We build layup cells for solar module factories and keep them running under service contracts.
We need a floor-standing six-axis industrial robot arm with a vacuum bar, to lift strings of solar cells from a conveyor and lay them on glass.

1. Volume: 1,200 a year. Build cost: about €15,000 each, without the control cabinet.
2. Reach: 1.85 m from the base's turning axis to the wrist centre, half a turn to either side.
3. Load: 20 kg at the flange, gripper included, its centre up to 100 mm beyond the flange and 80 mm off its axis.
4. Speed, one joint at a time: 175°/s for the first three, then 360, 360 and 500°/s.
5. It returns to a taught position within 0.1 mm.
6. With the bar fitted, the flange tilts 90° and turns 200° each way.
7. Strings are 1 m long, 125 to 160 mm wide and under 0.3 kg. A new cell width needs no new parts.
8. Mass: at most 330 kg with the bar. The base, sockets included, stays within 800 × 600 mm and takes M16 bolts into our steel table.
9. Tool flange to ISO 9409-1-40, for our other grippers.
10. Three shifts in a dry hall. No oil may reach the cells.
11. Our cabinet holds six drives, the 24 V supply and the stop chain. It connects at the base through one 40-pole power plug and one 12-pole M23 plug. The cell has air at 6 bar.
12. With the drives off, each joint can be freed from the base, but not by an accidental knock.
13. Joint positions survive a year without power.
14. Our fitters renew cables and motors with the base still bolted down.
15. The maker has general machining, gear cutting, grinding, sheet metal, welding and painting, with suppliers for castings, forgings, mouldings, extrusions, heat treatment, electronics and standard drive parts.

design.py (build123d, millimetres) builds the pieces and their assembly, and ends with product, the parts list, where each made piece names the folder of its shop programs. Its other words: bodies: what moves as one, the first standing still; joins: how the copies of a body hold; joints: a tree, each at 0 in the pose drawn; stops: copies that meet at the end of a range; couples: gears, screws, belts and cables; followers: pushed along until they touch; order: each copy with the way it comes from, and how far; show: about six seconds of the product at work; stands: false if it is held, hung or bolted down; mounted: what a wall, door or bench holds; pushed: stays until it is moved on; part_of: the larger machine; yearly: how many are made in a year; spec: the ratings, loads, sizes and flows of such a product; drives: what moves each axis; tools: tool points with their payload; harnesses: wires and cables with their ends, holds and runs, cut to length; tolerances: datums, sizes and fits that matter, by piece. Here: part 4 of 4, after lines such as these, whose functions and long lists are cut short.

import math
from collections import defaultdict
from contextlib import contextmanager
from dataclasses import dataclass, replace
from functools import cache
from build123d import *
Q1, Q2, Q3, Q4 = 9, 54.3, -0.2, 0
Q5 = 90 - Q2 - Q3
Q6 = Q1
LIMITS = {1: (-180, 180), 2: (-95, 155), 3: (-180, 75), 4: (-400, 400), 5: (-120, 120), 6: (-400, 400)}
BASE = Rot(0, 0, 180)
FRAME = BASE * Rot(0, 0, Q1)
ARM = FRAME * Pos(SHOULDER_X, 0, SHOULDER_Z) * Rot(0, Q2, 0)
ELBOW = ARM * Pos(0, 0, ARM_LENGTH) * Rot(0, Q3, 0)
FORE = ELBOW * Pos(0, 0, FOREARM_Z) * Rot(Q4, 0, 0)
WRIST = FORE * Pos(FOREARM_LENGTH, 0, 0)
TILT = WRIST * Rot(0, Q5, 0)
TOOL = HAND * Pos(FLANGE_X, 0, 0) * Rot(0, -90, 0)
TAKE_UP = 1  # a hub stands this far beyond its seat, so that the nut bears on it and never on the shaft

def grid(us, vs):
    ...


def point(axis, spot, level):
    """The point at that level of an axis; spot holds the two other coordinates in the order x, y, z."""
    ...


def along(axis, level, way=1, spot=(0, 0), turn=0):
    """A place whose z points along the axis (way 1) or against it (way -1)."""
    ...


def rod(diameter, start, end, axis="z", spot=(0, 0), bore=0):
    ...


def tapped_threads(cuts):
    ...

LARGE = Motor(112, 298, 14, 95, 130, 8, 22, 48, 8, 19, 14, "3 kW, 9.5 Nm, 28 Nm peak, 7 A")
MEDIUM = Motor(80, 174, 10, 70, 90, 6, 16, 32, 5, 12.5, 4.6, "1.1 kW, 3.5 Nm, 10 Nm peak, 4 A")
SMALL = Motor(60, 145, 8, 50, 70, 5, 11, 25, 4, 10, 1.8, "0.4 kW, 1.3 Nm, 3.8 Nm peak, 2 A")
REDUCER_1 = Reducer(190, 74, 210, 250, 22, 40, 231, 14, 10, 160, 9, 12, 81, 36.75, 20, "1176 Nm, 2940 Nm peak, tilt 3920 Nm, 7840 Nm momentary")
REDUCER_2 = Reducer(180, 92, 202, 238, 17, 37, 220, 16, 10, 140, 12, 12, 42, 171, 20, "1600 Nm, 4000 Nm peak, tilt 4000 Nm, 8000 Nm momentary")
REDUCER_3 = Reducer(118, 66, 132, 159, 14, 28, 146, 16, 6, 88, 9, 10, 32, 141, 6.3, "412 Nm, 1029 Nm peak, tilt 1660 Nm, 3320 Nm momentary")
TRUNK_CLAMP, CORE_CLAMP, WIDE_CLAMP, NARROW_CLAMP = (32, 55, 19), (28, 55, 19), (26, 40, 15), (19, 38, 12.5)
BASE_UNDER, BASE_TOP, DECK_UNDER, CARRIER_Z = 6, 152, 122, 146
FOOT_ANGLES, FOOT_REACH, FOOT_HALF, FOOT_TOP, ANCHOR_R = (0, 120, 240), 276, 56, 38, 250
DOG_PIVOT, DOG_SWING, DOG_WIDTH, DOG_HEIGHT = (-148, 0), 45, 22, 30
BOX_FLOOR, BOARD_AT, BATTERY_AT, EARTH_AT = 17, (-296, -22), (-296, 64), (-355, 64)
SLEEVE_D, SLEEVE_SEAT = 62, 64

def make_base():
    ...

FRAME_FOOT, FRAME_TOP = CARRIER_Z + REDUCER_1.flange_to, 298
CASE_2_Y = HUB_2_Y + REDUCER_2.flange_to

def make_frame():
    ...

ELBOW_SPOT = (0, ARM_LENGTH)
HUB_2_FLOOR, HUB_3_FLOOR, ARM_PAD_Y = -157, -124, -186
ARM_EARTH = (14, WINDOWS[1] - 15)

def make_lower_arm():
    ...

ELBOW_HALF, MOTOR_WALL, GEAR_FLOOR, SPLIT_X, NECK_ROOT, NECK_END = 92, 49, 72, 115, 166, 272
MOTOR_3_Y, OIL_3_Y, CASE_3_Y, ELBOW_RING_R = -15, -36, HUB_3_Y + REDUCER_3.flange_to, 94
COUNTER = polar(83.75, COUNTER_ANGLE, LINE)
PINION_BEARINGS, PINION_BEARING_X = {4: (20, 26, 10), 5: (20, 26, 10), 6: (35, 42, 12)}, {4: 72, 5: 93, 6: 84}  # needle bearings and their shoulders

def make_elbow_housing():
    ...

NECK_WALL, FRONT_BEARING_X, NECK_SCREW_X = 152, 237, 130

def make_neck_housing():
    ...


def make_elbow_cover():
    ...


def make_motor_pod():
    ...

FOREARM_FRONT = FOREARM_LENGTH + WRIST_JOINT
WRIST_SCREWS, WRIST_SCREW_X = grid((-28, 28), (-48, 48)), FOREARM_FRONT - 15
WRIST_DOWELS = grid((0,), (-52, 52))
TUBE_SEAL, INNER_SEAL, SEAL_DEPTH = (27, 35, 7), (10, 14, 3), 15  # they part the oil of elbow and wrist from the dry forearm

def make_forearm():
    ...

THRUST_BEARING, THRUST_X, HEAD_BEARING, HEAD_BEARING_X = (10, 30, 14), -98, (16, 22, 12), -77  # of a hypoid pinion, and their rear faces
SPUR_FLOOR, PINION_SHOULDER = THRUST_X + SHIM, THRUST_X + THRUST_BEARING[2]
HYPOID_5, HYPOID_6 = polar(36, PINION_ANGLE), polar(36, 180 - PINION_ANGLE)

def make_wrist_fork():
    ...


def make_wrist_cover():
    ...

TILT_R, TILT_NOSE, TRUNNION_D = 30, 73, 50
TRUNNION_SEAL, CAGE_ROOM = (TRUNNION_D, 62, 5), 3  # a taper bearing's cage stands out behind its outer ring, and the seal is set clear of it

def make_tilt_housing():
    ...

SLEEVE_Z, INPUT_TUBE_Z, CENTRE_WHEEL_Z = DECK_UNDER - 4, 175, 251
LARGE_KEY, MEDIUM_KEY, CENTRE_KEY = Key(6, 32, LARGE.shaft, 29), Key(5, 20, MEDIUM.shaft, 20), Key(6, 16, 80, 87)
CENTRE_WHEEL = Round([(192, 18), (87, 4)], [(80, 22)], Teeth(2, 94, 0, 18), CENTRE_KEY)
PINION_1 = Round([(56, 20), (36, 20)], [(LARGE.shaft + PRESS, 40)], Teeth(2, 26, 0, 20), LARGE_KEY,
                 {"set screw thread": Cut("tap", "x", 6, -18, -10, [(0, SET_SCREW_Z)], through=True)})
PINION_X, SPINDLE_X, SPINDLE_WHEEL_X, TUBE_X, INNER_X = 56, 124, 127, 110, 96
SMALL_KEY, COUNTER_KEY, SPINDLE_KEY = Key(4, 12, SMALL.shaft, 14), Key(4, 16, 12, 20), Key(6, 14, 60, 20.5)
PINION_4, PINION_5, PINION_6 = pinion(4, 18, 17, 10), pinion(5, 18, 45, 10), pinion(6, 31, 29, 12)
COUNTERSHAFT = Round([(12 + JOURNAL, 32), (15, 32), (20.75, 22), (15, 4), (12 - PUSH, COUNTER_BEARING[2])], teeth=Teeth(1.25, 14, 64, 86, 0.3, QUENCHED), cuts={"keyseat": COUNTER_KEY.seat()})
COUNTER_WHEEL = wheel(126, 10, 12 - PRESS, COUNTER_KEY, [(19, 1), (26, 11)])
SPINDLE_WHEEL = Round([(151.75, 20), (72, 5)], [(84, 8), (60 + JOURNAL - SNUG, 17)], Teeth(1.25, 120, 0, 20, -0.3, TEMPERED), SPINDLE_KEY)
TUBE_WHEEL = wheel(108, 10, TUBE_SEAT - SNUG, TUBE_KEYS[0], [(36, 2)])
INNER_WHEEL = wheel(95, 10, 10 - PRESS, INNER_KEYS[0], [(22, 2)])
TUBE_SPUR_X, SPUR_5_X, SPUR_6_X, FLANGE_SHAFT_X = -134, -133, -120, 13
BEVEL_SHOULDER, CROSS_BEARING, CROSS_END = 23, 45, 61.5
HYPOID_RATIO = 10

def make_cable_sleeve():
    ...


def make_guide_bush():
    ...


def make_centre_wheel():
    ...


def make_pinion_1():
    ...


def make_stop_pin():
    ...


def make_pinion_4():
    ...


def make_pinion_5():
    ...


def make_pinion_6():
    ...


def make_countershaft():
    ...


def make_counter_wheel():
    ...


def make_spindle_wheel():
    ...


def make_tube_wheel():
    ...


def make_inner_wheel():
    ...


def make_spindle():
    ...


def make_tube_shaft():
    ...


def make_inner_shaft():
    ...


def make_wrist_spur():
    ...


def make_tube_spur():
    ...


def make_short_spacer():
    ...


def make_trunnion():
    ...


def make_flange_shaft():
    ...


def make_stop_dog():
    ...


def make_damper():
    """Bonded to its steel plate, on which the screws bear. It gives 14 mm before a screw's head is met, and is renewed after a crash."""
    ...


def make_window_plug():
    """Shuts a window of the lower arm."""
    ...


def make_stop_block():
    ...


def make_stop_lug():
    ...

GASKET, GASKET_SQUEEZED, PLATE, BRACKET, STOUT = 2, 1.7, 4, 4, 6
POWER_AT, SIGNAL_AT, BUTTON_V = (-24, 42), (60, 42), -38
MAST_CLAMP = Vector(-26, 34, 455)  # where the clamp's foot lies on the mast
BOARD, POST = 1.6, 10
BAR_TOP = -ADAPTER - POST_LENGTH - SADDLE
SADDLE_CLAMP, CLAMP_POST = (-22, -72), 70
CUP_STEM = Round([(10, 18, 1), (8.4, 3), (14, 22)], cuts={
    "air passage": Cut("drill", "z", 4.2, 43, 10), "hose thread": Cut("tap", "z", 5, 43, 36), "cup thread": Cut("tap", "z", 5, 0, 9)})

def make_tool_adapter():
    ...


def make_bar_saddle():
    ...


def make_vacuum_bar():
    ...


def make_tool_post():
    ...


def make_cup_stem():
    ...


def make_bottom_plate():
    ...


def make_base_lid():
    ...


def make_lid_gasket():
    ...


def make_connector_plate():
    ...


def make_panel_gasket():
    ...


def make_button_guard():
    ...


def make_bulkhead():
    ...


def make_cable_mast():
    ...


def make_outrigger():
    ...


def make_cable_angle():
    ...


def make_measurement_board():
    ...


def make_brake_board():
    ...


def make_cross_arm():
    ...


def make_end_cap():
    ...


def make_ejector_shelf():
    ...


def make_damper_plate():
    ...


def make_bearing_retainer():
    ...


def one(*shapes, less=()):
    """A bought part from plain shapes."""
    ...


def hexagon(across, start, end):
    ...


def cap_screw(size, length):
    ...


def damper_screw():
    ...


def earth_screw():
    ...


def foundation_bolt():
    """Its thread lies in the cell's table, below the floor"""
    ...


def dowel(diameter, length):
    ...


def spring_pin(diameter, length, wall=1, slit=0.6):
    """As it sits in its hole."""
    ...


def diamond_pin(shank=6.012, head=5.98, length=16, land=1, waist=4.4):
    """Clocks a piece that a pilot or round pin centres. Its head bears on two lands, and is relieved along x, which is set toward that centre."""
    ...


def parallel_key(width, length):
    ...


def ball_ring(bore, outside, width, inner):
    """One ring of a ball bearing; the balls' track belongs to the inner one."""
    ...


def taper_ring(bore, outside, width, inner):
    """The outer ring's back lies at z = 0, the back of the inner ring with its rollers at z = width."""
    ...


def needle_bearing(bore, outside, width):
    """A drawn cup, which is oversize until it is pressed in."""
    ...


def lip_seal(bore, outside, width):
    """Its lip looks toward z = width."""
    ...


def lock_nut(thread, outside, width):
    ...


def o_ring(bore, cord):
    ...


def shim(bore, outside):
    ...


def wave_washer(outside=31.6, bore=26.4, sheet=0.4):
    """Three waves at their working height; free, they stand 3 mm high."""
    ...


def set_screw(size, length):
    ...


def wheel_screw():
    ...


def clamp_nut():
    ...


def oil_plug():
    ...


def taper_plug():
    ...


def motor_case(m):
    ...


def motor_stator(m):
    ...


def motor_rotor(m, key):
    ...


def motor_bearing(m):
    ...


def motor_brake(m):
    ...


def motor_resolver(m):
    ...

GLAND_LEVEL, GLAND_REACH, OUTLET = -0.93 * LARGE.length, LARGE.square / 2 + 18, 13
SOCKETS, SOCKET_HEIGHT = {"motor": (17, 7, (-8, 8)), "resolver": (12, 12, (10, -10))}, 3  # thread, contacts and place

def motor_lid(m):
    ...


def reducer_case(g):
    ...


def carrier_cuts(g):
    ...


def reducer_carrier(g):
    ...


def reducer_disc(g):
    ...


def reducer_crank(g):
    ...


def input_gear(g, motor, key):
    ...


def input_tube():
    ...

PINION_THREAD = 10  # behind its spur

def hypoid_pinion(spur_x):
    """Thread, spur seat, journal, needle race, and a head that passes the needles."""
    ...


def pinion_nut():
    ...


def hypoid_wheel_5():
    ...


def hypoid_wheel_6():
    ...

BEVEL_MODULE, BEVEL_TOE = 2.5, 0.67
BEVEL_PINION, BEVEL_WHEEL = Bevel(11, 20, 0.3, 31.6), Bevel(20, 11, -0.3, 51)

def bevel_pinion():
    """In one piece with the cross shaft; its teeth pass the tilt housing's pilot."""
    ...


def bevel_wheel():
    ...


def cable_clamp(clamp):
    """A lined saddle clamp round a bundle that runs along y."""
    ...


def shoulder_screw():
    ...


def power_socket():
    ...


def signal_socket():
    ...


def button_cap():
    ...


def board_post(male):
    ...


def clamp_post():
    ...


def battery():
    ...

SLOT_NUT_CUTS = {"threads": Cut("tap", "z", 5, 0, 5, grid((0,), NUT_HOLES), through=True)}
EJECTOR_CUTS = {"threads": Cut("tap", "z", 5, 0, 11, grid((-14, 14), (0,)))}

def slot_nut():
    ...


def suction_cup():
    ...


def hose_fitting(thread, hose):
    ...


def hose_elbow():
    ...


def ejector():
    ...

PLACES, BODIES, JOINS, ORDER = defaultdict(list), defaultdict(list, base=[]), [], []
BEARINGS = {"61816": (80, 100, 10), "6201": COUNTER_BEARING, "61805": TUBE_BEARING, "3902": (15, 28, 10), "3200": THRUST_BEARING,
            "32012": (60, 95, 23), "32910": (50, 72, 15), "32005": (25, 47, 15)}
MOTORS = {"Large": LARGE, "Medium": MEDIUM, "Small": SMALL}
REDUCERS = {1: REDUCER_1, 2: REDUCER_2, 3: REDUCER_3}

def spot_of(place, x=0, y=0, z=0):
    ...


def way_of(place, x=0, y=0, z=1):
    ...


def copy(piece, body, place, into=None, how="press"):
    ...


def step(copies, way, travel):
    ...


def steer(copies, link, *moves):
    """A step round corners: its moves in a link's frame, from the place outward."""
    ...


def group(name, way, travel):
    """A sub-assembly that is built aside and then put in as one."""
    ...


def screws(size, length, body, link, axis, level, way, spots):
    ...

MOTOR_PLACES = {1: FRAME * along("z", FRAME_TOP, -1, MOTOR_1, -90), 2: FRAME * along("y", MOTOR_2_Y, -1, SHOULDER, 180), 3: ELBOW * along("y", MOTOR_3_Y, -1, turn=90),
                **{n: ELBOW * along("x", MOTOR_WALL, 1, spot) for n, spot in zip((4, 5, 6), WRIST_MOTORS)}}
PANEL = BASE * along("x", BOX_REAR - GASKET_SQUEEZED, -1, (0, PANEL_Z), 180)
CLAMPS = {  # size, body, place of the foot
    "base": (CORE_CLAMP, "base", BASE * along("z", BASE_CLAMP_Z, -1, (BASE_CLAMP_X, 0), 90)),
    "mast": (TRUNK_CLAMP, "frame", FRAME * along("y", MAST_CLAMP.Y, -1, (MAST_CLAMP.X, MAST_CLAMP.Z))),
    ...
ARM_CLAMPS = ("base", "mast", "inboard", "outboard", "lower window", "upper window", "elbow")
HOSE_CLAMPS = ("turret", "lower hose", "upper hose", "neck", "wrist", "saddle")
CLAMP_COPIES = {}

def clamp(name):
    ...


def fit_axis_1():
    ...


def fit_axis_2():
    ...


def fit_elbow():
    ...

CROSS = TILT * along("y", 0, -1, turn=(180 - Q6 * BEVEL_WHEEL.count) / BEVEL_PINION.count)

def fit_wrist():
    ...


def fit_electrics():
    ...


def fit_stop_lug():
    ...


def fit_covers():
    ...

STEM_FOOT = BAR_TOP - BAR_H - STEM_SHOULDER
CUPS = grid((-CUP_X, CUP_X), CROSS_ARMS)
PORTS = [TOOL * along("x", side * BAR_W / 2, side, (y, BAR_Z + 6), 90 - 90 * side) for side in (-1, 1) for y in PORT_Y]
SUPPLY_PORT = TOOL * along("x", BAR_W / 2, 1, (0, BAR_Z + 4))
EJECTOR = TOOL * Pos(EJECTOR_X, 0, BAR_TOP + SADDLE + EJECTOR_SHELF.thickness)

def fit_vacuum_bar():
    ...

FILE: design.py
def lay_out():
    fit_axis_1()
    fit_axis_2()
    with group("upper arm", way_of(ARM, 0, 1, 0), 200):
        fit_elbow()
    screws(10, 35, "lower arm", ARM, "y", HUB_3_FLOOR, -1, REDUCER_3.out_spots(ELBOW_SPOT))
    forward = way_of(FORE, 1, 0, 0)
    step([copy("Dowel 6x16", "forearm", FORE * along("x", FOREARM_FRONT - 8, 1, spot), "Forearm-1") for spot in WRIST_DOWELS], forward, 30)
    with group("wrist", forward, 100):
        fit_wrist()
    for y, z in WRIST_SCREWS:  # each is laid into its pocket first
        screw = copy("Screw M8x30", "forearm", FORE * along("x", WRIST_SCREW_X, -1, (y, z)))
        steer([screw], FORE, (-35, 0, 0), (0, 0, math.copysign(80, z)))
    fit_electrics()
    fit_stop_lug()
    fit_covers()
    fit_vacuum_bar()
    for name in HOSE_CLAMPS:
        clamp(name)


def copies(piece, shape):
    return [place * shape for place in PLACES[piece]]


lay_out()


# ---------------------------------------------------------------- wiring and hoses
# The cabinet holds the six drives, the contactors and the stop chain. A stop button opens the contactors and takes LIFT away, so all brakes close.
#   Motors:     drive n, 3 x 400 V, 7 / 7 / 4 / 2 / 2 / 2 A -> power socket -> a screened cable to motor n, with U, V, W, PE and its brake's pair
#   LIFT:       24 V, 2.7 A from the brake contactor -> power socket -> brake board J1 -> J2 -> the six brakes
#   Buttons:    24 V, 3 A from the cabinet's supply -> power socket -> brake board J1, fused; each button lifts one brake
#   Measuring:  24 V, 0.2 A and RS-485 -> signal socket -> measurement board J7, fused; 3.6 V from the battery at J8
#   Resolvers:  J1 to J6 -> a screened cable to each motor, which also carries its thermistor; the chain of thermistors ends at J7
#   Screens:    those of the motors end at PE in the power socket, those of the resolvers at the measurement board's earthed posts
#   Wake:       2 mA from brake board J3 -> measurement board J9, while the buttons have their supply
#   Gripper:    6 bar of air, and 24 V, 0.3 A for the ejector's valve and vacuum switch, from the cell through the outer hose
# Axis 1 twists the 335 mm of harness that lie along it by 540 degrees a metre each way, so the jackets begin only at the mast's clamp.
# Below it run loose, greased, fine-stranded cores (1000 degrees a metre) and thin screened pairs (640) in one sleeve.
MOTOR_COPIES = {1: ("Large", 1), 2: ("Large", 2), 3: ("Medium", 1), 4: ("Small", 1), 5: ("Small", 2), 6: ("Small", 3)}
MOTOR_WIRES = {"Large": (1.5, 7), "Medium": (0.75, 4), "Small": (0.5, 2)}
BRAKE_AMPS = {"Large": 0.67, "Medium": 0.43, "Small": 0.3}
MOTOR_CABLES = {"Large": 10.5, "Medium": 8.5, "Small": 7.5}
PLUG_EXITS = {3: (-1, 0, 0), 4: (0, -1, 0), 5: (0, 0.3, -1), 6: (0, -1, -0.6)}


def way(link, *spots):
    return [spot_of(link, *spot) for spot in spots]


def end(on, by, place, spot, out, **more):
    return {"on": on, "by": by, "at": spot_of(place, *spot), "out": way_of(place, *out), **more}


def fork(link, spot, heading):
    return {"at": spot_of(link, *spot), "along": way_of(link, *heading)}


def clamped(*names):
    return {name: {"by": CLAMP_COPIES[name], **fork(CLAMPS[name][2], (0, 0, CLAMPS[name][0][2]), (0, 1, 0))} for name in names}


def tied(*via):
    return {"via": list(via), "cover": "ties"}


def sleeved(*via):
    return {"via": list(via), "cover": "sleeve"}


def motor_ends(n):
    size, count = MOTOR_COPIES[n]
    lid, place = f"{size} motor lid-{count}", MOTOR_PLACES[n]
    if size == "Large":  # each gland seals on one cable's jacket; the cores are plugged under the lid
        return {f"{kind} {n}": end(lid, "lead", place, (GLAND_REACH, side * OUTLET, GLAND_LEVEL), (1, 0, 0), pitch=1) for kind, side in (("motor", 1), ("resolver", -1))}
    return {f"{kind} {n}": end(lid, f"M{thread} {contacts}", place, (*spot, -MOTORS[size].length - SOCKET_HEIGHT), (0, 0, -1),
                               exit=way_of(ELBOW, *PLUG_EXITS[n]), keyed=f"marked for axis {n}, cut to length") for kind, (thread, contacts, spot) in SOCKETS.items()}


def motor_cores(n):
    """Net, section, colour and amps of each core, and its contact in the base; the last is the screen's drain wire."""
    size = MOTOR_COPIES[n][0]
    (section, amps), pin = MOTOR_WIRES[size], lambda k: f"power.{5 * n - 5 + k}"
    return [(f"U{n}", section, "black", amps, pin(1)), (f"V{n}", section, "brown", amps, pin(2)), (f"W{n}", section, "grey", amps, pin(3)), ("PE", section, "green-yellow", 0, pin(4)),
            (f"BRAKE{n}", 0.25, "red", BRAKE_AMPS[size], f"brakes.{n}"), ("GND", 0.25, "blue", BRAKE_AMPS[size], f"brakes.{n + 6}"), ("PE", 0.25, "green-yellow", 0, pin(5))]


def motor_cable(n):
    size = MOTOR_COPIES[n][0]
    return {"kind": f"4x{MOTOR_WIRES[size][0]} screened torsion cable with brake pair and drain wire, PUR jacket, 600 V", "d": MOTOR_CABLES[size], "from": "jackets", "to": f"motor {n}",
            "cores": [[net, str(7 * n - 7 + k), str(k), f"{colour} {section} mm2", amps] for k, (net, section, colour, amps, _) in enumerate(motor_cores(n), 1)]}


def motor_wires(n):
    """The cores, without their jacket from the connector box up through axis 1."""
    return [[net, contact, f"jackets.{7 * n - 7 + k}", f"{section} mm2 flex 600 V {colour}", amps] for k, (net, section, colour, amps, contact) in enumerate(motor_cores(n), 1)]


def resolver_nets(n):
    """In the order of the board's pins; the screen's drain wire is the fifth."""
    carrier = f"EXCITE{(n + 2) // 3}"
    return f"{carrier}_P SIN{n}_P COS{n}_P PTC{n - 1} PE {carrier}_N SIN{n}_N COS{n}_N PTC{n}".split()


def resolver_cores(n):
    """Net, pin of both plugs, place at the jackets' end and colour of each core."""
    colours = "white green grey blue green-yellow brown yellow pink red".split()
    return [(net, str(pin), str(7 * len(MOTOR_COPIES) + 9 * n - 9 + pin), colour) for pin, (net, colour) in enumerate(zip(resolver_nets(n), colours), 1)]


def resolver_cables(n):
    cores = resolver_cores(n)
    pairs = [{"kind": "2x0.14 screened twisted-pair torsion cable, 600 V", "d": 2.8, "from": f"input {n}", "to": "jackets", "cores": [[*core, 0.04] for core in pair]}
             for pair in zip(cores[:4], cores[5:])]
    return [*pairs, {"kind": "4x2x0.14 screened twisted-pair torsion cable with drain wire, 600 V", "d": 5.8, "from": "jackets", "to": f"resolver {n}",
                     "cores": [[net, place, pin, colour, 0.04] for net, pin, place, colour in cores]}]


def screen_wire(n):
    """Earths the screens of a resolver's cable and pairs, which are spliced at the jackets' end."""
    net, pin, place, colour = resolver_cores(n)[4]
    return [net, f"input {n}.{pin}", f"jackets.{place}", f"0.14 mm2 PTFE flex 600 V {colour}"]


def arm_harness():
    """Up through axis 1, round the hubs of axes 2 and 3 and inside the lower arm."""
    contacts = grid([POWER_AT[0] + 7 * (k - 4.5) for k in range(10)], [POWER_AT[1] + 6 * (k - 1.5) for k in range(4)])
    ends = {
        # Crimped contacts that latch into the socket, whose earthed housing also earths the connector plate
        "power": end("Power socket-1", "spring", PANEL, (*POWER_AT, PLATE - 16), (0, 0, -1), pins={str(k): spot_of(PANEL, *spot, PLATE - 16) for k, spot in enumerate(contacts[:35], 1)}),
        "arm earth": end("Earth screw-2", "ring M4", ARM, point("y", ARM_EARTH, ARM_PAD_Y), (0, 0, -1), row=way_of(ARM, 0, 1, 0)),
        "earth": end("Earth screw-1", "ring M4", BASE, (*EARTH_AT, BOX_FLOOR), (0, -1, 0), row=[0, 0, 1]),
        "brake supply": {"board": "Brake board-1", "ref": "J1"},
        "brakes": {"board": "Brake board-1", "ref": "J2"},
        "jackets": {"by": "strip", "body": "frame", **fork(FRAME, MAST_CLAMP - (0, TRUNK_CLAMP[2], 15), (0, 0, 1))},
    }
    for n in MOTOR_COPIES:
        ends |= {f"input {n}": {"board": "Measurement board-1", "ref": f"J{n}", "keyed": f"marked for axis {n}"}, **motor_ends(n)}
    return {
        "name": "Arm", "after": "@connector plate", "ends": ends,
        "holds": {**clamped(*ARM_CLAMPS),
                  "panel": fork(BASE, (-318, 32, 120), (1, -0.2, -0.8)), "tunnel": fork(BASE, (-218, 0, 73), (1, 0, 0)),
                  "shoulder": fork(FRAME, (-26, 15, 485), (0, 0, 1)), "fork 1": fork(FRAME, (-107, 148, 552), (0, -1, 0.7)), "fork 2": fork(FRAME, (0, 250, 416), (1, 0.3, 0.4)),
                  "hood": fork(ELBOW, (-20, -62, 114), (-1, 0, 0))},
        "runs": [
            ["power", 75, "panel"], ["earth", 160, *way(BASE, (-355, 20, 50), (-350, 35, 110)), "panel"],
            ["brake supply", 125, *way(BASE, (-352, 55, 80), (-345, 50, 120)), "panel"], tied("brakes", 110, *way(BASE, (-345, 14, 100), (-340, 30, 130)), "panel"),
            tied("panel", 119, *way(BASE, (-268, 10, 84)), "tunnel"),
            *([f"input {n}", length, "tunnel"] for n, length in enumerate((150, 142, 136, 133, 125, 125), 1)),
            ["tunnel", 26, "base"], sleeved("base", 530, *way(BASE, (-70, 0, 58), (-8, 0, 105), (0, 0, 170), (0, 0, 300)), "jackets", 15, "mast", 30, "shoulder"),
            sleeved("shoulder", 440, *way(FRAME, (-30, 65, 545), (-40, 118, 480), (-85, 145, 415), (-135, 165, 485)), "fork 1"),
            sleeved("shoulder", 420, *way(FRAME, (-10, 65, 535), (-2, 112, 465), (0, 140, 385), (-35, 205, 375)), "fork 2"),
            *([f"fork {n}", length, f"{kind} {n}"] for n, lengths in ((1, (80, 86)), (2, (80, 94))) for kind, length in zip(SOCKETS, lengths)),
            sleeved("shoulder", 328, *way(FRAME, (-26, -28, 527), (-18, -68, 480), (-4, -68, 375)), "inboard", 86, "outboard"),
            sleeved("outboard", 840, *way(FRAME, (25, -320, 332), (95, -355, 395)), *way(ARM, (0, -290, 0), (0, -205, 90), (0, -185, 230)), "lower window"),
            sleeved("lower window", 165, "upper window"), ["lower window", 146, "arm earth"],
            sleeved("upper window", 615, *way(ARM, (0, -182, 730), (0, -225, 830), (0, -290, 905)), *way(ELBOW, (78, -290, 80), (118, -220, 116)), "elbow"),
            sleeved("elbow", 190, *way(ELBOW, (107, -108, 116), (75, -84, 116), (40, -72, 116)), "hood"),
            *(["hood", length, *way(ELBOW, (-70, -20, 108), (-72, 60, 55), (-80, 150, 22 + 8 * side), (-55, 190, 12 * side)), f"{kind} 3"]
              for kind, side, length in (("motor", 1, 380), ("resolver", -1, 405))),
            *(["hood", length, *way(ELBOW, spot), f"{kind} {n}"] for n, spot, lengths in ((4, (-108, -45, 105), (180, 200)), (5, (-108, -30, 103), (178, 165)), (6, (-108, -45, 120), (185, 195)))
              for kind, length in zip(SOCKETS, lengths)),
        ],
        "wires": [*(wire for n in MOTOR_COPIES for wire in (*motor_wires(n), screen_wire(n))),
                  ["+24V_BUTTONS", "power.31", "brake supply.1", "0.75 mm2 flex 600 V red", 2.7], ["LIFT", "power.32", "brake supply.2", "0.75 mm2 flex 600 V orange", 2.7],
                  ["GND", "power.33", "brake supply.3", "0.75 mm2 flex 600 V blue", 2.7], ["PE", "power.34", "earth.1", "2.5 mm2 flex 600 V green-yellow"],
                  ["PE", "power.35", "arm earth.1", "1.5 mm2 flex 600 V green-yellow"]],
        "cables": [cable for n in MOTOR_COPIES for cable in (motor_cable(n), *resolver_cables(n))],
    }


def box_harnesses():
    link = (("+24V", "red", 0.2), ("GND", "blue", 0.2), ("BUS_A", "green", 0.03), ("BUS_B", "yellow", 0.03), ("PTC0", "white", 0.01), ("PTC6", "brown", 0.01))
    return [
        {"name": "Link", "after": "@connector plate",
         "ends": {"socket": end("Signal socket-1", "solder", PANEL, (*SIGNAL_AT, PLATE - 14), (0, 0, -1), pitch=2.5, row=[0, 0, 1]), "board": {"board": "Measurement board-1", "ref": "J7"}},
         "runs": [{"via": ["socket", 180, *way(BASE, (-310, -76, 125)), "board"], "cover": "twisted"}],
         "wires": [[net, f"socket.{pin}", f"board.{pin}", f"AWG24 {colour}", amps] for pin, (net, colour, amps) in enumerate(link, 1)]},
        {"name": "Battery", "after": "Battery-1",
         "ends": {"cells": end("Battery-1", "lead", BASE, (BATTERY_AT[0] + 16, BATTERY_AT[1], BOX_FLOOR + 18), (0, 0, 1)), "board": {"board": "Measurement board-1", "ref": "J8"}},
         "runs": [["cells", 44, "board"]],
         "wires": [["BATTERY", "cells.1", "board.1", "AWG24 red", 0.17], ["GND", "cells.2", "board.2", "AWG24 black", 0.17]]},
        {"name": "Wake", "after": "@connector plate",
         "ends": {name: {"board": board, "ref": ref, "keyed": "wired pin to pin, so it works either way round"}
                  for name, board, ref in (("brakes", "Brake board-1", "J3"), ("counter", "Measurement board-1", "J9"))},
         "runs": [sleeved("brakes", 110, *way(BASE, (-335, 32, 62)), "counter")],
         "wires": [["LIVE", "brakes.1", "counter.1", "AWG24 yellow", 0.002], ["GND>LIVE_RETURN", "brakes.3", "counter.3", "AWG24 blue", 0.002]]},
    ]


def hose(name, size, first, second, length, spots):
    return {"name": name, "ends": {"a": first, "b": second}, "runs": [["a", length, *way(TOOL, *spots), "b"]],
            "cables": [{"kind": f"black PU hose {size} mm", "d": size, "from": "a", "to": "b"}]}


def vacuum_hoses():
    hoses = [hose("Vacuum", 8, end("Ejector-1", "fitting", EJECTOR, (20, 0, 103), (1, 0, 0)), end("Supply fitting-1", "fitting", SUPPLY_PORT, (0, 0, 16), (0, 0, 1)),
                  330, [(145, 0, -96), (182, 0, -152), (150, 0, -208), (88, 0, -223)])]
    for n, ((x, y), port) in enumerate(zip(CUPS, PORTS), 1):
        hoses.append(hose(f"Cup {n}", 4, end(f"Hose fitting-{n}", "fitting", TOOL, (x, y, STEM_FOOT + CUP_STEM.length + 16), (0, 0, 1)),
                          end(f"Hose elbow-{n}", "fitting", port, (0, 15, 10), (0, 1, 0)), 100, [(0.75 * x, y - math.copysign(22, y), BAR_TOP + 24)]))
    return hoses


def outer_hose():
    """Air and the valve's cable in one spiral wrap, outside the arm."""
    wrapped = lambda *via: {"via": list(via), "cover": "spiral"}
    cores = (("+24V", "brown", 0.3), ("VALVE", "white", 0.1), ("GND", "blue", 0.3), ("VACUUM", "black", 0.02))
    return {
        "name": "Gripper", "after": "@vacuum bar",
        "ends": {"cell": {"by": "open", "at": spot_of(BASE, -380, 270, 30), "out": way_of(BASE, 1, -0.4, 1.4)},
                 "air": end("Ejector-1", "fitting", EJECTOR, (-5, -24, 90), (0, -1, 0)), "valve": end("Ejector-1", "lead", EJECTOR, (-5, -14, 72), (0, -1, 0))},
        "holds": {**clamped(*HOSE_CLAMPS), "split": fork(TOOL, (8, SADDLE_CLAMP[1], -109.5), (1, 0, 0))},
        "runs": [wrapped("cell", 1080, *way(BASE, (-280, 245, 130), (-150, 280, 180), (-20, 320, 200), (60, 290, 265), (10, 230, 320), (-110, 160, 325)), *way(FRAME, (-195, 80, 308)), "turret"),
                 wrapped("turret", 1000, *way(FRAME, (-190, -170, 295), (-60, -280, 275)), *way(ARM, (85, -255, -20), (75, -250, 130)), "lower hose"),
                 wrapped("lower hose", 200, "upper hose"),
                 wrapped("upper hose", 800, *way(ARM, (0, -270, 740), (10, -345, 880)), *way(ELBOW, (72, -335, 115), (121, -240, 215)), "neck"),
                 wrapped("neck", 800, *way(ELBOW, (188, -108, 208), (255, -105, 95)), *way(FORE, (310, -75, -70), (380, -70, -100), (440, -85, -40), (465, -55, 45)), "wrist"),
                 # This loop hangs free within the soft limits of axes 5 and 6.
                 wrapped("wrist", 1070, *way(TOOL, (-42, -15, 290), (18, -25, 195), (95, -20, 100), (135, 35, 40), (118, 142, -25), (52, 216, -72), (-40, 152, -90), (-80, 0, -85), (-65, -65, -105)), "saddle"),
                 wrapped("saddle", 30, "split"), ["split", 87, "air"], ["split", 90, "valve"]],
        "cables": [{"kind": "black PU hose 10 mm", "d": 10, "from": "cell", "to": "air"},
                   {"kind": "4x0.25 robot cable", "d": 4.8, "from": "cell", "to": "valve", "cores": [[net, str(pin), str(pin), *more] for pin, (net, *more) in enumerate(cores, 1)]}],
    }


HARNESSES = [arm_harness(), outer_hose(), *box_harnesses(), *vacuum_hoses()]

def hinge(name, on, moves, place, **more):
    return {"name": name, "type": "hinge", "on": on, "moves": moves, "at": spot_of(place), "axis": way_of(place), **more}


def axis(number, on, moves, place, drawn):
    return hinge(f"axis {number}", on, moves, place, range=[round(limit - drawn, 1) for limit in LIMITS[number]])


def gears(follows, drive, follower, driver, ratio, **more):
    return {"follows": follows, "drive": drive, "ratio": ratio, "between": [follower, driver], **more}


def spur_ratio(driver, follower):
    return -driver.teeth.count / follower.teeth.count


def pose(q1, q2, q3, q6, q4=0, tip=0):
    angles = (q1 - Q1, q2 - Q2, q3 - Q3, q4 - Q4, 90 - q2 - q3 + tip - Q5, q6 - Q6)
    return {f"axis {n}": round(angle, 1) for n, angle in enumerate(angles, 1)}


def made(piece, material, finish, threads=()):
    return {piece: {"folder": piece.lower().replace(" ", "_"), "material": material, "finish": finish, **({"threads": threads} if threads else {})}}


def bought(piece, name, finish, grams=None, material="steel", threads=()):
    return {piece: {"bought": name, "finish": finish, "material": material, **({"grams": round(grams)} if grams else {}), **({"threads": threads} if threads else {})}}


def thread(male, d, pitch, start, end):
    return [{"male": male, "d": d, "pitch": pitch, "from": [0, 0, start], "to": [0, 0, end]}]


WHITE, IRON, CAST_ALUMINIUM, GEAR_STEEL, SHAFT_STEEL = "#e4e6e8 paint", "ductile iron", "aluminium A356", "case-hardening steel 16MnCr5", "alloy steel 42CrMo4"
MADE = [
    (IRON, WHITE, "Base, Frame, Lower arm"),
    (IRON, "dark grey paint", "Tilt housing"),
    (CAST_ALUMINIUM, WHITE, "Elbow housing, Neck housing, Elbow cover, Motor pod, Forearm, Wrist fork, Wrist cover"),
    (GEAR_STEEL, "ground steel", "Pinion 1, Pinion 4, Pinion 5, Pinion 6, Countershaft"),
    (SHAFT_STEEL, "steel", "Centre wheel, Counter wheel, Spindle wheel, Tube wheel, Inner wheel, Tube spur, Wrist spur"),
    (SHAFT_STEEL, "steel", "Spindle, Tube shaft, Trunnion, Flange shaft"),
    ("hardened shaft steel", "ground steel", "Inner shaft"),
    ("steel C45", "steel", "Cable sleeve, Short spacer"),
    ("steel C45", "blackened steel", "Stop dog, Stop block, Stop lug"),
    ("steel C45", "zinc steel", "Stop pin"),
    ("acetal (POM)", "black plastic", "Guide bush"),
    ("foam", "black rubber", "Bulkhead"),
    ("mild steel S235", WHITE, "Bottom plate, Base lid, Connector plate, Cable mast, Outrigger, Cable angle, Button guard"),
    ("mild steel S235", "steel", "Bearing retainer"),
    ("mild steel S235", "blackened steel", "Damper plate"),
    ("rubber", "black rubber", "Damper"),  # polyurethane rubber, 95 Shore A
    ("rubber NBR", "black rubber", "Window plug, Lid gasket, Panel gasket"),
    ("FR4", "green plastic", "Measurement board, Brake board"),
    ("aluminium 6061-T6", "aluminium", "Tool adapter, Bar saddle, Cross arm, Ejector shelf"),
    (SHAFT_STEEL, "zinc steel", "Tool post"),
    ("aluminium 6063-T6", "aluminium", "Vacuum bar"),
    ("aluminium 5052-H32", "aluminium", "End cap"),
]


def pieces():
    listed = made("Cup stem", "aluminium 6061-T6", "aluminium", CUP_STEM.threads())
    for material, finish, names in MADE:
        for piece in names.split(", "):
            listed |= made(piece, material, finish)
    for size, m in MOTORS.items():
        name, skin = f"AC servo motor {m.square} square, {m.rating}, 5000 rpm, with 24 V brake and resolver", WHITE if m is LARGE else "black paint"
        for part, share, finish in (("case", 0.22, skin), ("stator", 0.38, "copper"), ("rotor", 0.22, "steel"), ("bearing", 0.01, "ground steel"),
                                    ("brake", 0.11, "blackened steel"), ("resolver", 0.02, "brass"), ("lid", 0.03, skin)):
            listed |= bought(f"{size} motor {part}", name, finish, 1000 * m.kg * share, threads=tapped_threads(m.shaft_cuts()) if part == "rotor" else ())
    for number, g in REDUCERS.items():
        name = f"cycloidal reducer {g.flange} across, {g.ratio}:1, {g.rating}, with main bearings, seals and input gear"
        for part, share in (("case", 0.25), ("carrier", 0.46), ("disc", 0.085), ("crank", 0.016 if number == 1 else 0.026), ("input", 0.075 if number == 1 else 0.015)):
            listed |= bought(f"Reducer {number} {part}", name, WHITE if part == "case" else "ground steel", 1000 * g.kg * share,
                             threads=tapped_threads(carrier_cuts(g)) if part == "carrier" else ())
    for number, spur_x in ((5, SPUR_5_X), (6, SPUR_6_X)):
        name = f"hypoid reducer gear set {HYPOID_RATIO}:1, lapped pair, axis {number}"
        listed |= bought(f"Hypoid pinion {number}", name, "ground steel", 90, threads=thread(True, 8, 1.25, spur_x + TAKE_UP, spur_x - PINION_THREAD))
        listed |= bought(f"Hypoid wheel {number}", name, "ground steel", 950)
    name = f"Zerol bevel gear set {BEVEL_PINION.count}:{BEVEL_WHEEL.count}, module {BEVEL_MODULE}, case-hardened, ground and lapped pair"
    listed |= bought("Bevel pinion", name, "ground steel", 90, threads=thread(False, 8, 1.25, CROSS_END, CROSS_END - 14)) | bought("Bevel wheel", name, "ground steel", 140)
    for size, (bore, outside, width) in BEARINGS.items():
        kind = "double-row angular contact" if size in ("3200", "3902") else "taper roller" if size.startswith("3") else "deep groove ball"
        play = "" if size.startswith("3") else " C3"
        for ring in ("inner", "outer"):
            listed |= bought(f"Bearing {size} {ring}", f"{kind} bearing {size}{play}, {bore} x {outside} x {width}", "ground steel", material="bearing steel 100Cr6")
    for piece in PLACES:
        kind, _, size = piece.partition(" ")
        if kind == "Screw":
            listed[piece] = {"bought": f"ISO4762 {size}", "finish": "zinc steel"}
        elif kind == "Dowel":
            listed[piece] = {"bought": f"ISO2338 {size}"}
        elif kind == "O-ring":
            listed |= bought(piece, f"ORING {size}x2.5", "black rubber", material="rubber NBR")
        elif kind == "Key":
            listed |= bought(piece, f"parallel key DIN6885 A {size.split('x')[0]}x{size}", "steel", material="steel C45")
    for piece, size in (("Sleeve seal", "62 x 80 x 8"), ("Spindle seal", "70 x 100 x 10"), ("Trunnion seal", "50 x 62 x 5"), ("Flange seal", "32 x 47 x 6"),
                        ("Tube seal", "27 x 35 x 7"), ("Inner seal", "10 x 14 x 3")):
        listed |= bought(piece, f"rotary shaft seal {size}, type A, NBR", "black rubber", material="rubber NBR")
    for entry in (
        ("Foundation bolt", "foundation bolt M16, 8.8, hexagon socket head", "blackened steel", 130, "steel", thread(True, 16, 2, -16, 2 - FOOT_TOP)),
        ("Diamond pin", "diamond locating pin 6 x 16, hardened, shank m6, head f7 with 1 mm lands", "ground steel", 3),
        ("Spring pin", "slotted spring pin 5 x 10, heavy duty, ISO 8752", "blackened steel", 1),
        ("Sleeve ring", f"ORING {SLEEVE_D - 3}x2", "black rubber", None, "rubber NBR"),
        ("Pinion shim", "shim ring 22 x 30 x 0.5, steel, DIN 988", "steel"),
        ("Trunnion shim", "shim ring 50 x 62 x 0.5, steel, DIN 988", "steel"),
        ("Bevel shim", "shim ring 15 x 21 x 0.5, steel, DIN 988", "steel"),
        ("Sealing cap", "sealing end cap 52 x 7, NBR", "black rubber", 20, "rubber NBR"),
        ("Needle bearing 10", "needle bearing HK1010, 10 x 14 x 10", "ground steel", 4),
        ("Needle bearing 16", "needle bearing HK1612, 16 x 22 x 12", "ground steel", 12),
        ("Needle bearing 20", "needle bearing HK2010, 20 x 26 x 10", "ground steel", 12),
        ("Needle bearing 35", "needle bearing HK3512, 35 x 42 x 12", "ground steel", 27),
        ("Cross needle bearing", "needle bearing RNA4902, 20 x 28 x 13", "ground steel", 22),
        ("Thrust washer", "thrust washer 10 x 20 x 2, PTFE on bronze", "bronze", 4, "phosphor bronze"),
        ("Spindle nut", "lock nut KM11, M55x2", "blackened steel", 160, "steel", thread(False, 55, 2, 0, 11)),
        ("Flange nut", "lock nut KM5, M25x1.5", "blackened steel", 30, "steel", thread(False, 25, 1.5, 0, 7)),
        ("Pinion nut", "flange nut M8, class 8, DIN 6923", "zinc steel", 8, "steel", thread(False, 8, 1.25, 0, 8)),
        ("Wave washer", "wave spring washer for bearing 6201, 31.6 x 26.4 x 0.4, 50 N", "steel", 1, "spring steel"),
        ("Oil plug", "screw plug DIN908 M10x1 with sealing ring, hexagon socket 5", "zinc steel", 7, "steel", thread(True, 10, 1, 0, -8)),
        ("Taper plug", "taper screw plug DIN906 M10x1, hexagon socket 5", "zinc steel", 4, "steel", thread(True, 10, 1, 0, -8)),
        ("Shoulder screw", "shoulder screw ISO7379 12 x 30, M10", "blackened steel", 51, "steel", thread(True, 10, 1.5, 0, -13)),
        ("Trunk clamp", f"lined saddle cable clamp {TRUNK_CLAMP[0]} mm", "zinc steel", 50),
        ("Core clamp", f"lined saddle cable clamp {CORE_CLAMP[0]} mm", "zinc steel", 50),
        ("Wide clamp", f"lined saddle cable clamp {WIDE_CLAMP[0]} mm", "zinc steel", 40),
        ("Narrow clamp", f"lined saddle cable clamp {NARROW_CLAMP[0]} mm", "blackened steel", 32),
        ("Power socket", "heavy-duty bulkhead socket size 16B, 40 crimp contacts 16 A 500 V", "grey paint", 260, "aluminium"),
        ("Signal socket", "M23 flange socket, 12 contacts", "chrome", 50, "brass"),
        ("Button cap", "push button sealing cap for an 8 mm hole", "black rubber", 1, "silicone"),
        ("Board post", "hexagon standoff M3x10, male and female", "brass", 2, "brass", thread(True, 3, 0.5, 0, -6) + thread(False, 3, 0.5, POST, 3)),
        ("Panel post", "hexagon standoff M3x10, female", "brass", 2, "brass", thread(False, 3, 0.5, POST, 0)),
        ("Clamp post", f"hexagon standoff M6x{CLAMP_POST}, male and female", "zinc steel", 45, "steel", thread(True, 6, 1, 0, -9) + thread(False, 6, 1, CLAMP_POST, CLAMP_POST - 14)),
        ("Battery", "lithium battery pack 3.6 V 5 Ah, 0.25 A, with protection, lead and fixing ears", "blue plastic", 50, "ABS"),
        ("Slot nut", "double slot nut, slot 8, 2 x M5", "zinc steel", 10, "steel", tapped_threads(SLOT_NUT_CUTS)),
        ("Suction cup", "bellows suction cup 20 mm, 1.5 folds, M5 male, 11 N", "dark grey rubber", 6, "silicone", thread(True, 5, 0.8, 0, 5)),
        ("Hose fitting", "push-in fitting M5, 4 mm hose", "chrome", 4, "brass", thread(True, 5, 0.8, 0, -5)),
        ("Hose elbow", "swivel push-in elbow M5, 4 mm hose", "black plastic", 4, "brass", thread(True, 5, 0.8, 0, -5)),
        ("Supply fitting", "push-in fitting M10x1, 8 mm hose", "chrome", 12, "brass", thread(True, 10, 1, 0, -5)),
        ("Ejector", "vacuum ejector 6 bar with 24 V valve and vacuum switch", "dark grey plastic", 320, "aluminium", tapped_threads(EJECTOR_CUTS)),
    ):
        listed |= bought(*entry)
    listed["Foundation bolt"]["hosted"] = True
    listed["Wave washer"]["flexible"] = True
    standard = {"Stem nut": "ISO4035 M10x1", "Clamp nut": "ISO7040 M6", "Earth screw": "ISO4762 M4x10", "Set screw": "ISO4026 M6x6",
                "Stop pin screw": "ISO4026 M8x12", "Wheel screw": "ISO10642 M8x16", "Damper screw": "ISO7380 M6x12"}
    return listed | {piece: {"bought": name} for piece, name in standard.items()}

def drive(number, rated, peak, speed, **more):
    size, count = MOTOR_COPIES[number]
    return {"joint": f"axis {number}", "by": [f"{size} motor stator-{count}", f"{size} motor rotor-{count}"], "rated": rated, "peak": peak, "speed": speed, "brake": True, **more}


if __name__ == "__main__":
    assembly = Compound(children=[
        *copies("Base", make_base()),  # Base
        *copies("Stop dog", make_stop_dog()),  # Stop dog
        *copies("Frame", make_frame()),  # Frame
        *copies("Centre wheel", make_centre_wheel()),  # Centre wheel
        *copies("Stop pin", make_stop_pin()),  # Stop pin
        *copies("Cable sleeve", make_cable_sleeve()),  # Cable sleeve
        *copies("Guide bush", make_guide_bush()),  # Guide bush
        *copies("Pinion 1", make_pinion_1()),  # Pinion 1
        *copies("Cable mast", make_cable_mast()),  # Cable mast
        *copies("Outrigger", make_outrigger()),  # Outrigger
        *copies("Stop block", make_stop_block()),  # Stop block
        *copies("Stop lug", make_stop_lug()),  # Stop lug
        *copies("Damper plate", make_damper_plate()),  # Damper plate
        *copies("Damper", make_damper()),  # Damper
        *copies("Lower arm", make_lower_arm()),  # Lower arm
        *copies("Elbow housing", make_elbow_housing()),  # Elbow housing
        *copies("Countershaft", make_countershaft()),  # Countershaft
        *copies("Counter wheel", make_counter_wheel()),  # Counter wheel
        *copies("Neck housing", make_neck_housing()),  # Neck housing
        *copies("Forearm", make_forearm()),  # Forearm
        *copies("Spindle", make_spindle()),  # Spindle
        *copies("Spindle wheel", make_spindle_wheel()),  # Spindle wheel
        *copies("Tube shaft", make_tube_shaft()),  # Tube shaft
        *copies("Inner shaft", make_inner_shaft()),  # Inner shaft
        *copies("Tube wheel", make_tube_wheel()),  # Tube wheel
        *copies("Tube spur", make_tube_spur()),  # Tube spur
        *copies("Inner wheel", make_inner_wheel()),  # Inner wheel
        *copies("Wrist spur", make_wrist_spur()),  # Wrist spur
        *copies("Pinion 4", make_pinion_4()),  # Pinion 4
        *copies("Pinion 5", make_pinion_5()),  # Pinion 5
        *copies("Pinion 6", make_pinion_6()),  # Pinion 6
        *copies("Cable angle", make_cable_angle()),  # Cable angle
        *copies("Wrist fork", make_wrist_fork()),  # Wrist fork
        *copies("Short spacer", make_short_spacer()),  # Short spacer
        *copies("Bearing retainer", make_bearing_retainer()),  # Bearing retainer
        *copies("Tilt housing", make_tilt_housing()),  # Tilt housing
        *copies("Flange shaft", make_flange_shaft()),  # Flange shaft
        *copies("Trunnion", make_trunnion()),  # Trunnion
        *copies("Wrist cover", make_wrist_cover()),  # Wrist cover
        *copies("Measurement board", make_measurement_board()),  # Measurement board
        *copies("Panel gasket", make_panel_gasket()),  # Panel gasket
        *copies("Connector plate", make_connector_plate()),  # Connector plate
        *copies("Button guard", make_button_guard()),  # Button guard
        *copies("Brake board", make_brake_board()),  # Brake board
        *copies("Bulkhead", make_bulkhead()),  # Bulkhead
        *copies("Lid gasket", make_lid_gasket()),  # Lid gasket
        *copies("Base lid", make_base_lid()),  # Base lid
        *copies("Bottom plate", make_bottom_plate()),  # Bottom plate
        *copies("Window plug", make_window_plug()),  # Window plug
        *copies("Elbow cover", make_elbow_cover()),  # Elbow cover
        *copies("Motor pod", make_motor_pod()),  # Motor pod
        *copies("Tool adapter", make_tool_adapter()),  # Tool adapter
        *copies("Tool post", make_tool_post()),  # Tool post
        *copies("Vacuum bar", make_vacuum_bar()),  # Vacuum bar
        *copies("End cap", make_end_cap()),  # End cap
        *copies("Cross arm", make_cross_arm()),  # Cross arm
        *copies("Cup stem", make_cup_stem()),  # Cup stem
        *copies("Bar saddle", make_bar_saddle()),  # Bar saddle
        *copies("Ejector shelf", make_ejector_shelf()),  # Ejector shelf
        *copies("Battery", battery()),  # Battery
        *copies("Bearing 3200 inner", ball_ring(*BEARINGS["3200"], inner=True)),  # Bearing 3200 inner
        *copies("Bearing 3200 outer", ball_ring(*BEARINGS["3200"], inner=False)),  # Bearing 3200 outer
        *copies("Bearing 32005 inner", taper_ring(*BEARINGS["32005"], inner=True)),  # Bearing 32005 inner
        *copies("Bearing 32005 outer", taper_ring(*BEARINGS["32005"], inner=False)),  # Bearing 32005 outer
        *copies("Bearing 32012 inner", taper_ring(*BEARINGS["32012"], inner=True)),  # Bearing 32012 inner
        *copies("Bearing 32012 outer", taper_ring(*BEARINGS["32012"], inner=False)),  # Bearing 32012 outer
        *copies("Bearing 32910 inner", taper_ring(*BEARINGS["32910"], inner=True)),  # Bearing 32910 inner
        *copies("Bearing 32910 outer", taper_ring(*BEARINGS["32910"], inner=False)),  # Bearing 32910 outer
        *copies("Bearing 3902 inner", ball_ring(*BEARINGS["3902"], inner=True)),  # Bearing 3902 inner
        *copies("Bearing 3902 outer", ball_ring(*BEARINGS["3902"], inner=False)),  # Bearing 3902 outer
        *copies("Bearing 6201 inner", ball_ring(*BEARINGS["6201"], inner=True)),  # Bearing 6201 inner
        *copies("Bearing 6201 outer", ball_ring(*BEARINGS["6201"], inner=False)),  # Bearing 6201 outer
        *copies("Bearing 61816 inner", ball_ring(*BEARINGS["61816"], inner=True)),  # Bearing 61816 inner
        *copies("Bearing 61816 outer", ball_ring(*BEARINGS["61816"], inner=False)),  # Bearing 61816 outer
        *copies("Bearing 61805 inner", ball_ring(*BEARINGS["61805"], inner=True)),  # Bearing 61805 inner
        *copies("Bearing 61805 outer", ball_ring(*BEARINGS["61805"], inner=False)),  # Bearing 61805 outer
        *copies("Bevel pinion", bevel_pinion()),  # Bevel pinion
        *copies("Bevel shim", shim(15, 21)),  # Bevel shim
        *copies("Bevel wheel", bevel_wheel()),  # Bevel wheel
        *copies("Board post", board_post(True)),  # Board post
        *copies("Button cap", button_cap()),  # Button cap
        *copies("Clamp nut", clamp_nut()),  # Clamp nut
        *copies("Clamp post", clamp_post()),  # Clamp post
        *copies("Core clamp", cable_clamp(CORE_CLAMP)),  # Core clamp
        *copies("Cross needle bearing", one(rod(28, 0, 13, bore=20.03))),  # Cross needle bearing
        *copies("Damper screw", damper_screw()),  # Damper screw
        *copies("Diamond pin", diamond_pin()),  # Diamond pin
        *copies("Dowel 5x10", dowel(5, 10)),  # Dowel 5x10
        *copies("Dowel 6x16", dowel(6, 16)),  # Dowel 6x16
        *copies("Dowel 10x30", dowel(10, 30)),  # Dowel 10x30
        *copies("Earth screw", earth_screw()),  # Earth screw
        *copies("Ejector", ejector()),  # Ejector
        *copies("Flange nut", lock_nut(25, 38, 7)),  # Flange nut
        *copies("Flange seal", lip_seal(32, 47, 6)),  # Flange seal
        *copies("Foundation bolt", foundation_bolt()),  # Foundation bolt
        *copies("Hose elbow", hose_elbow()),  # Hose elbow
        *copies("Hose fitting", hose_fitting(5, 4)),  # Hose fitting
        *copies("Hypoid pinion 5", hypoid_pinion(SPUR_5_X)),  # Hypoid pinion 5
        *copies("Hypoid pinion 6", hypoid_pinion(SPUR_6_X)),  # Hypoid pinion 6
        *copies("Hypoid wheel 5", hypoid_wheel_5()),  # Hypoid wheel 5
        *copies("Hypoid wheel 6", hypoid_wheel_6()),  # Hypoid wheel 6
        *copies("Inner seal", lip_seal(*INNER_SEAL)),  # Inner seal
        *copies("Key 3x8", parallel_key(3, 8)),  # Key 3x8
        *copies("Key 3x18", parallel_key(3, 18)),  # Key 3x18
        *copies("Key 4x10", parallel_key(4, 10)),  # Key 4x10
        *copies("Key 4x12", parallel_key(4, 12)),  # Key 4x12
        *copies("Key 4x16", parallel_key(4, 16)),  # Key 4x16
        *copies("Key 5x20", parallel_key(5, 20)),  # Key 5x20
        *copies("Key 6x14", parallel_key(6, 14)),  # Key 6x14
        *copies("Key 6x16", parallel_key(6, 16)),  # Key 6x16
        *copies("Key 6x32", parallel_key(6, 32)),  # Key 6x32
        *copies("Large motor bearing", motor_bearing(LARGE)),  # Large motor bearing
        *copies("Large motor brake", motor_brake(LARGE)),  # Large motor brake
        *copies("Large motor case", motor_case(LARGE)),  # Large motor case
        *copies("Large motor lid", motor_lid(LARGE)),  # Large motor lid
        *copies("Large motor resolver", motor_resolver(LARGE)),  # Large motor resolver
        *copies("Large motor rotor", motor_rotor(LARGE, LARGE_KEY)),  # Large motor rotor
        *copies("Large motor stator", motor_stator(LARGE)),  # Large motor stator
        *copies("Medium motor bearing", motor_bearing(MEDIUM)),  # Medium motor bearing
        *copies("Medium motor brake", motor_brake(MEDIUM)),  # Medium motor brake
        *copies("Medium motor case", motor_case(MEDIUM)),  # Medium motor case
        *copies("Medium motor lid", motor_lid(MEDIUM)),  # Medium motor lid
        *copies("Medium motor resolver", motor_resolver(MEDIUM)),  # Medium motor resolver
        *copies("Medium motor rotor", motor_rotor(MEDIUM, MEDIUM_KEY)),  # Medium motor rotor
        *copies("Medium motor stator", motor_stator(MEDIUM)),  # Medium motor stator
        *copies("Narrow clamp", cable_clamp(NARROW_CLAMP)),  # Narrow clamp
        *copies("Needle bearing 10", needle_bearing(10, 14, 10)),  # Needle bearing 10
        *copies("Needle bearing 16", needle_bearing(*HEAD_BEARING)),  # Needle bearing 16
        *copies("Needle bearing 20", needle_bearing(*PINION_BEARINGS[4])),  # Needle bearing 20
        *copies("Needle bearing 35", needle_bearing(*PINION_BEARINGS[6])),  # Needle bearing 35
        *copies("O-ring 128", o_ring(128, 2.5)),  # O-ring 128
        *copies("O-ring 14", o_ring(14, 2.5)),  # O-ring 14
        *copies("O-ring 198", o_ring(198, 2.5)),  # O-ring 198
        *copies("O-ring 206", o_ring(206, 2.5)),  # O-ring 206
        *copies("O-ring 46", o_ring(46, 2.5)),  # O-ring 46
        *copies("O-ring 66", o_ring(66, 2.5)),  # O-ring 66
        *copies("O-ring 91", o_ring(91, 2.5)),  # O-ring 91
        *copies("Oil plug", oil_plug()),  # Oil plug
        *copies("Panel post", board_post(False)),  # Panel post
        *copies("Pinion nut", pinion_nut()),  # Pinion nut
        *copies("Pinion shim", shim(22, 30)),  # Pinion shim
        *copies("Power socket", power_socket()),  # Power socket
        *copies("Reducer 1 carrier", reducer_carrier(REDUCER_1)),  # Reducer 1 carrier
        *copies("Reducer 1 case", reducer_case(REDUCER_1)),  # Reducer 1 case
        *copies("Reducer 1 crank", reducer_crank(REDUCER_1)),  # Reducer 1 crank
        *copies("Reducer 1 disc", reducer_disc(REDUCER_1)),  # Reducer 1 disc
        *copies("Reducer 1 input", input_tube()),  # Reducer 1 input
        *copies("Reducer 2 carrier", reducer_carrier(REDUCER_2)),  # Reducer 2 carrier
        *copies("Reducer 2 case", reducer_case(REDUCER_2)),  # Reducer 2 case
        *copies("Reducer 2 crank", reducer_crank(REDUCER_2)),  # Reducer 2 crank
        *copies("Reducer 2 disc", reducer_disc(REDUCER_2)),  # Reducer 2 disc
        *copies("Reducer 2 input", input_gear(REDUCER_2, LARGE, LARGE_KEY)),  # Reducer 2 input
        *copies("Reducer 3 carrier", reducer_carrier(REDUCER_3)),  # Reducer 3 carrier
        *copies("Reducer 3 case", reducer_case(REDUCER_3)),  # Reducer 3 case
        *copies("Reducer 3 crank", reducer_crank(REDUCER_3)),  # Reducer 3 crank
        *copies("Reducer 3 disc", reducer_disc(REDUCER_3)),  # Reducer 3 disc
        *copies("Reducer 3 input", input_gear(REDUCER_3, MEDIUM, MEDIUM_KEY)),  # Reducer 3 input
        *copies("Screw M10x35", cap_screw(10, 35)),  # Screw M10x35
        *copies("Screw M12x40", cap_screw(12, 40)),  # Screw M12x40
        *copies("Screw M3x10", cap_screw(3, 10)),  # Screw M3x10
        *copies("Screw M3x6", cap_screw(3, 6)),  # Screw M3x6
        *copies("Screw M3x8", cap_screw(3, 8)),  # Screw M3x8
        *copies("Screw M4x10", cap_screw(4, 10)),  # Screw M4x10
        *copies("Screw M4x25", cap_screw(4, 25)),  # Screw M4x25
        *copies("Screw M4x30", cap_screw(4, 30)),  # Screw M4x30
        *copies("Screw M4x40", cap_screw(4, 40)),  # Screw M4x40
        *copies("Screw M5x12", cap_screw(5, 12)),  # Screw M5x12
        *copies("Screw M5x16", cap_screw(5, 16)),  # Screw M5x16
        *copies("Screw M5x20", cap_screw(5, 20)),  # Screw M5x20
        *copies("Screw M6x10", cap_screw(6, 10)),  # Screw M6x10
        *copies("Screw M6x12", cap_screw(6, 12)),  # Screw M6x12
        *copies("Screw M6x16", cap_screw(6, 16)),  # Screw M6x16
        *copies("Screw M6x20", cap_screw(6, 20)),  # Screw M6x20
        *copies("Screw M6x25", cap_screw(6, 25)),  # Screw M6x25
        *copies("Screw M6x60", cap_screw(6, 60)),  # Screw M6x60
        *copies("Screw M8x20", cap_screw(8, 20)),  # Screw M8x20
        *copies("Screw M8x25", cap_screw(8, 25)),  # Screw M8x25
        *copies("Screw M8x30", cap_screw(8, 30)),  # Screw M8x30
        *copies("Screw M8x70", cap_screw(8, 70)),  # Screw M8x70
        *copies("Sealing cap", one(rod(52, 0, 7), less=[rod(48, 2, 7)])),  # Sealing cap
        *copies("Set screw", set_screw(6, 6)),  # Set screw
        *copies("Shoulder screw", shoulder_screw()),  # Shoulder screw
        *copies("Signal socket", signal_socket()),  # Signal socket
        *copies("Sleeve ring", o_ring(SLEEVE_D - 3, 2)),  # Sleeve ring
        *copies("Sleeve seal", lip_seal(SLEEVE_D, 80, 8)),  # Sleeve seal
        *copies("Slot nut", slot_nut()),  # Slot nut
        *copies("Small motor bearing", motor_bearing(SMALL)),  # Small motor bearing
        *copies("Small motor brake", motor_brake(SMALL)),  # Small motor brake
        *copies("Small motor case", motor_case(SMALL)),  # Small motor case
        *copies("Small motor lid", motor_lid(SMALL)),  # Small motor lid
        *copies("Small motor resolver", motor_resolver(SMALL)),  # Small motor resolver
        *copies("Small motor rotor", motor_rotor(SMALL, SMALL_KEY)),  # Small motor rotor
        *copies("Small motor stator", motor_stator(SMALL)),  # Small motor stator
        *copies("Spindle nut", lock_nut(55, 75, 11)),  # Spindle nut
        *copies("Spindle seal", lip_seal(70, 100, 10)),  # Spindle seal
        *copies("Spring pin", spring_pin(5, 10)),  # Spring pin
        *copies("Stem nut", one(hexagon(16, 0, 5), less=[rod(10, 0, 5)])),  # Stem nut
        *copies("Stop pin screw", set_screw(8, 12)),  # Stop pin screw
        *copies("Suction cup", suction_cup()),  # Suction cup
        *copies("Supply fitting", hose_fitting(10, 8)),  # Supply fitting
        *copies("Taper plug", taper_plug()),  # Taper plug
        *copies("Thrust washer", one(rod(20, 0, 1.95, bore=10.1))),  # Thrust washer
        *copies("Trunk clamp", cable_clamp(TRUNK_CLAMP)),  # Trunk clamp
        *copies("Trunnion seal", lip_seal(*TRUNNION_SEAL)),  # Trunnion seal
        *copies("Trunnion shim", shim(TRUNNION_D, 62)),  # Trunnion shim
        *copies("Tube seal", lip_seal(*TUBE_SEAL)),  # Tube seal
        *copies("Wave washer", wave_washer()),  # Wave washer
        *copies("Wheel screw", wheel_screw()),  # Wheel screw
        *copies("Wide clamp", cable_clamp(WIDE_CLAMP)),  # Wide clamp
    ])

product = {
    "name": "Six-axis industrial robot arm, 1.85 m reach, with a vacuum bar",
    "yearly": 1200,
    "pieces": pieces(),
    "bodies": dict(BODIES),
    "joins": JOINS,
    "joints": [
        axis(1, "base", "frame", FRAME * Pos(0, 0, FRAME_FOOT), Q1),
        axis(2, "frame", "lower arm", ARM * along("y", CASE_2_Y), Q2),
        axis(3, "lower arm", "elbow", ELBOW * along("y", CASE_3_Y), Q3),
        axis(4, "elbow", "forearm", FORE * along("x", FRONT_BEARING_X), Q4),
        # The wrist's ranges are the bare flange's. Past 110 degrees this tool meets the fork, and past 240 its hose winds up: the cell's soft limits are 105 and 225.
        axis(5, "forearm", "tilt", WRIST * along("y", 0), Q5),
        axis(6, "tilt", "hand", TILT * along("x", 50), Q6),
        hinge("centre", "frame", "centre", FRAME * Pos(0, 0, CENTRE_WHEEL_Z)),
        *[hinge(f"rotor {n}", "frame" if n < 3 else "elbow", f"rotor {n}", place) for n, place in MOTOR_PLACES.items()],
        hinge("countershaft", "elbow", "countershaft", ELBOW * along("x", SPLIT_X, 1, COUNTER)),
        hinge("tube shaft", "forearm", "tube shaft", FORE * along("x", SPINDLE_X)),
        hinge("inner shaft", "forearm", "inner shaft", FORE * along("x", SPINDLE_X)),
        hinge("hypoid 5", "forearm", "hypoid 5", WRIST * along("x", SPUR_FLOOR, 1, HYPOID_5)),
        hinge("hypoid 6", "forearm", "hypoid 6", WRIST * along("x", SPUR_FLOOR, 1, HYPOID_6)),
        hinge("cross shaft", "tilt", "cross shaft", CROSS * Pos(0, 0, 40)),
        hinge("dog", "base", "dog", BASE * Pos(*DOG_PIVOT, BASE_TOP), range=[-DOG_SWING, DOG_SWING]),
    ],
    "stops": [{"joint": "dog", "at": side * DOG_SWING, "between": ["Stop dog-1", "Base-1"]} for side in (-1, 1)],
    "followers": [{"joint": "dog", "between": ["Stop dog-1", "Stop pin-1"], "pushed": True}],
    # Axis 4 also turns rotors 5 and 6, and axis 5 also turns rotor 6; each couple names one driver
    "couples": [
        gears("centre", "axis 1", "Reducer 1 input-1", "Reducer 1 carrier-1", REDUCER_1.ratio, unit=True),
        gears("rotor 1", "centre", "Pinion 1-1", "Centre wheel-1", -spur_ratio(CENTRE_WHEEL, PINION_1)),
        gears("rotor 2", "axis 2", "Reducer 2 input-1", "Reducer 2 crank-1", -REDUCER_2.ratio, unit=True),
        gears("rotor 3", "axis 3", "Reducer 3 input-1", "Reducer 3 crank-1", REDUCER_3.ratio, unit=True),
        gears("countershaft", "axis 4", "Countershaft-1", "Spindle wheel-1", spur_ratio(SPINDLE_WHEEL, COUNTERSHAFT)),
        gears("rotor 4", "countershaft", "Pinion 4-1", "Counter wheel-1", spur_ratio(COUNTER_WHEEL, PINION_4)),
        gears("hypoid 5", "axis 5", "Hypoid pinion 5-1", "Hypoid wheel 5-1", HYPOID_RATIO, unit=True),
        gears("tube shaft", "hypoid 5", "Tube spur-1", "Wrist spur-2", -1),
        gears("rotor 5", "tube shaft", "Pinion 5-1", "Tube wheel-1", spur_ratio(TUBE_WHEEL, PINION_5)),
        gears("cross shaft", "axis 6", "Bevel pinion-1", "Bevel wheel-1", -BEVEL_WHEEL.count / BEVEL_PINION.count),
        gears("hypoid 6", "cross shaft", "Hypoid pinion 6-1", "Hypoid wheel 6-1", HYPOID_RATIO, unit=True),
        gears("inner shaft", "hypoid 6", "Wrist spur-1", "Wrist spur-3", -1),
        gears("rotor 6", "inner shaft", "Pinion 6-1", "Inner wheel-1", spur_ratio(INNER_WHEEL, PINION_6)),
    ],
    # Motor torque x ratio x efficiency; the cabinet's current limits cap it at what the reducer, hypoid pair or bevel pair bears.
    "drives": [
        drive(1, 1050, 2900, 175),
        drive(2, 1380, 2200, 175),  # held down for the tilt of reducer 1
        drive(3, 410, 1020, 175),
        drive(4, 70, 200, 360),
        drive(5, 58, 120, 360, **{"with": "axis 4"}),
        drive(6, 22, 35, 500, **{"with": "axis 5"}),
    ],
    "tools": [{"on": "Flange shaft-1", "at": spot_of(TOOL), "payload_kg": 20}],
    "tolerances": {"together": [["Tilt housing", "Trunnion"]]},
    "harnesses": HARNESSES,
    "order": ORDER,
    "show": [
        {"move": pose(9, 30, 5, 9), "seconds": 0.9},
        {"move": pose(130, 20, 20, -140), "seconds": 1.4},
        {"move": pose(130, 42, 22, -140), "seconds": 0.7},
        {"move": pose(60, 15, 5, 0, 0, -40), "seconds": 1},
        {"move": pose(60, 15, 5, 0, 70, -40), "seconds": 0.6},
        {"move": pose(60, 15, 5, 0, 0, -40), "seconds": 0.6},
        {"move": pose(-55, 25, 10, -55), "seconds": 1.2},
        {"move": pose(9, 40, 0, 9), "seconds": 0.9},
        {"move": pose(Q1, Q2, Q3, Q6), "seconds": 0.7},
    ],
    "stands": False,
    "mounted": ["Base-1"],
    "part_of": "solar module layup cell",
    "spec": {"grams": 284000 + 5500,
             "flows": [{"of": "air", "bar": 0.6, "in": spot_of(PORTS[0], 0, 13, 10), "out": spot_of(SUPPLY_PORT, z=14), "bore": 1.5}]},  # it is a vacuum
}
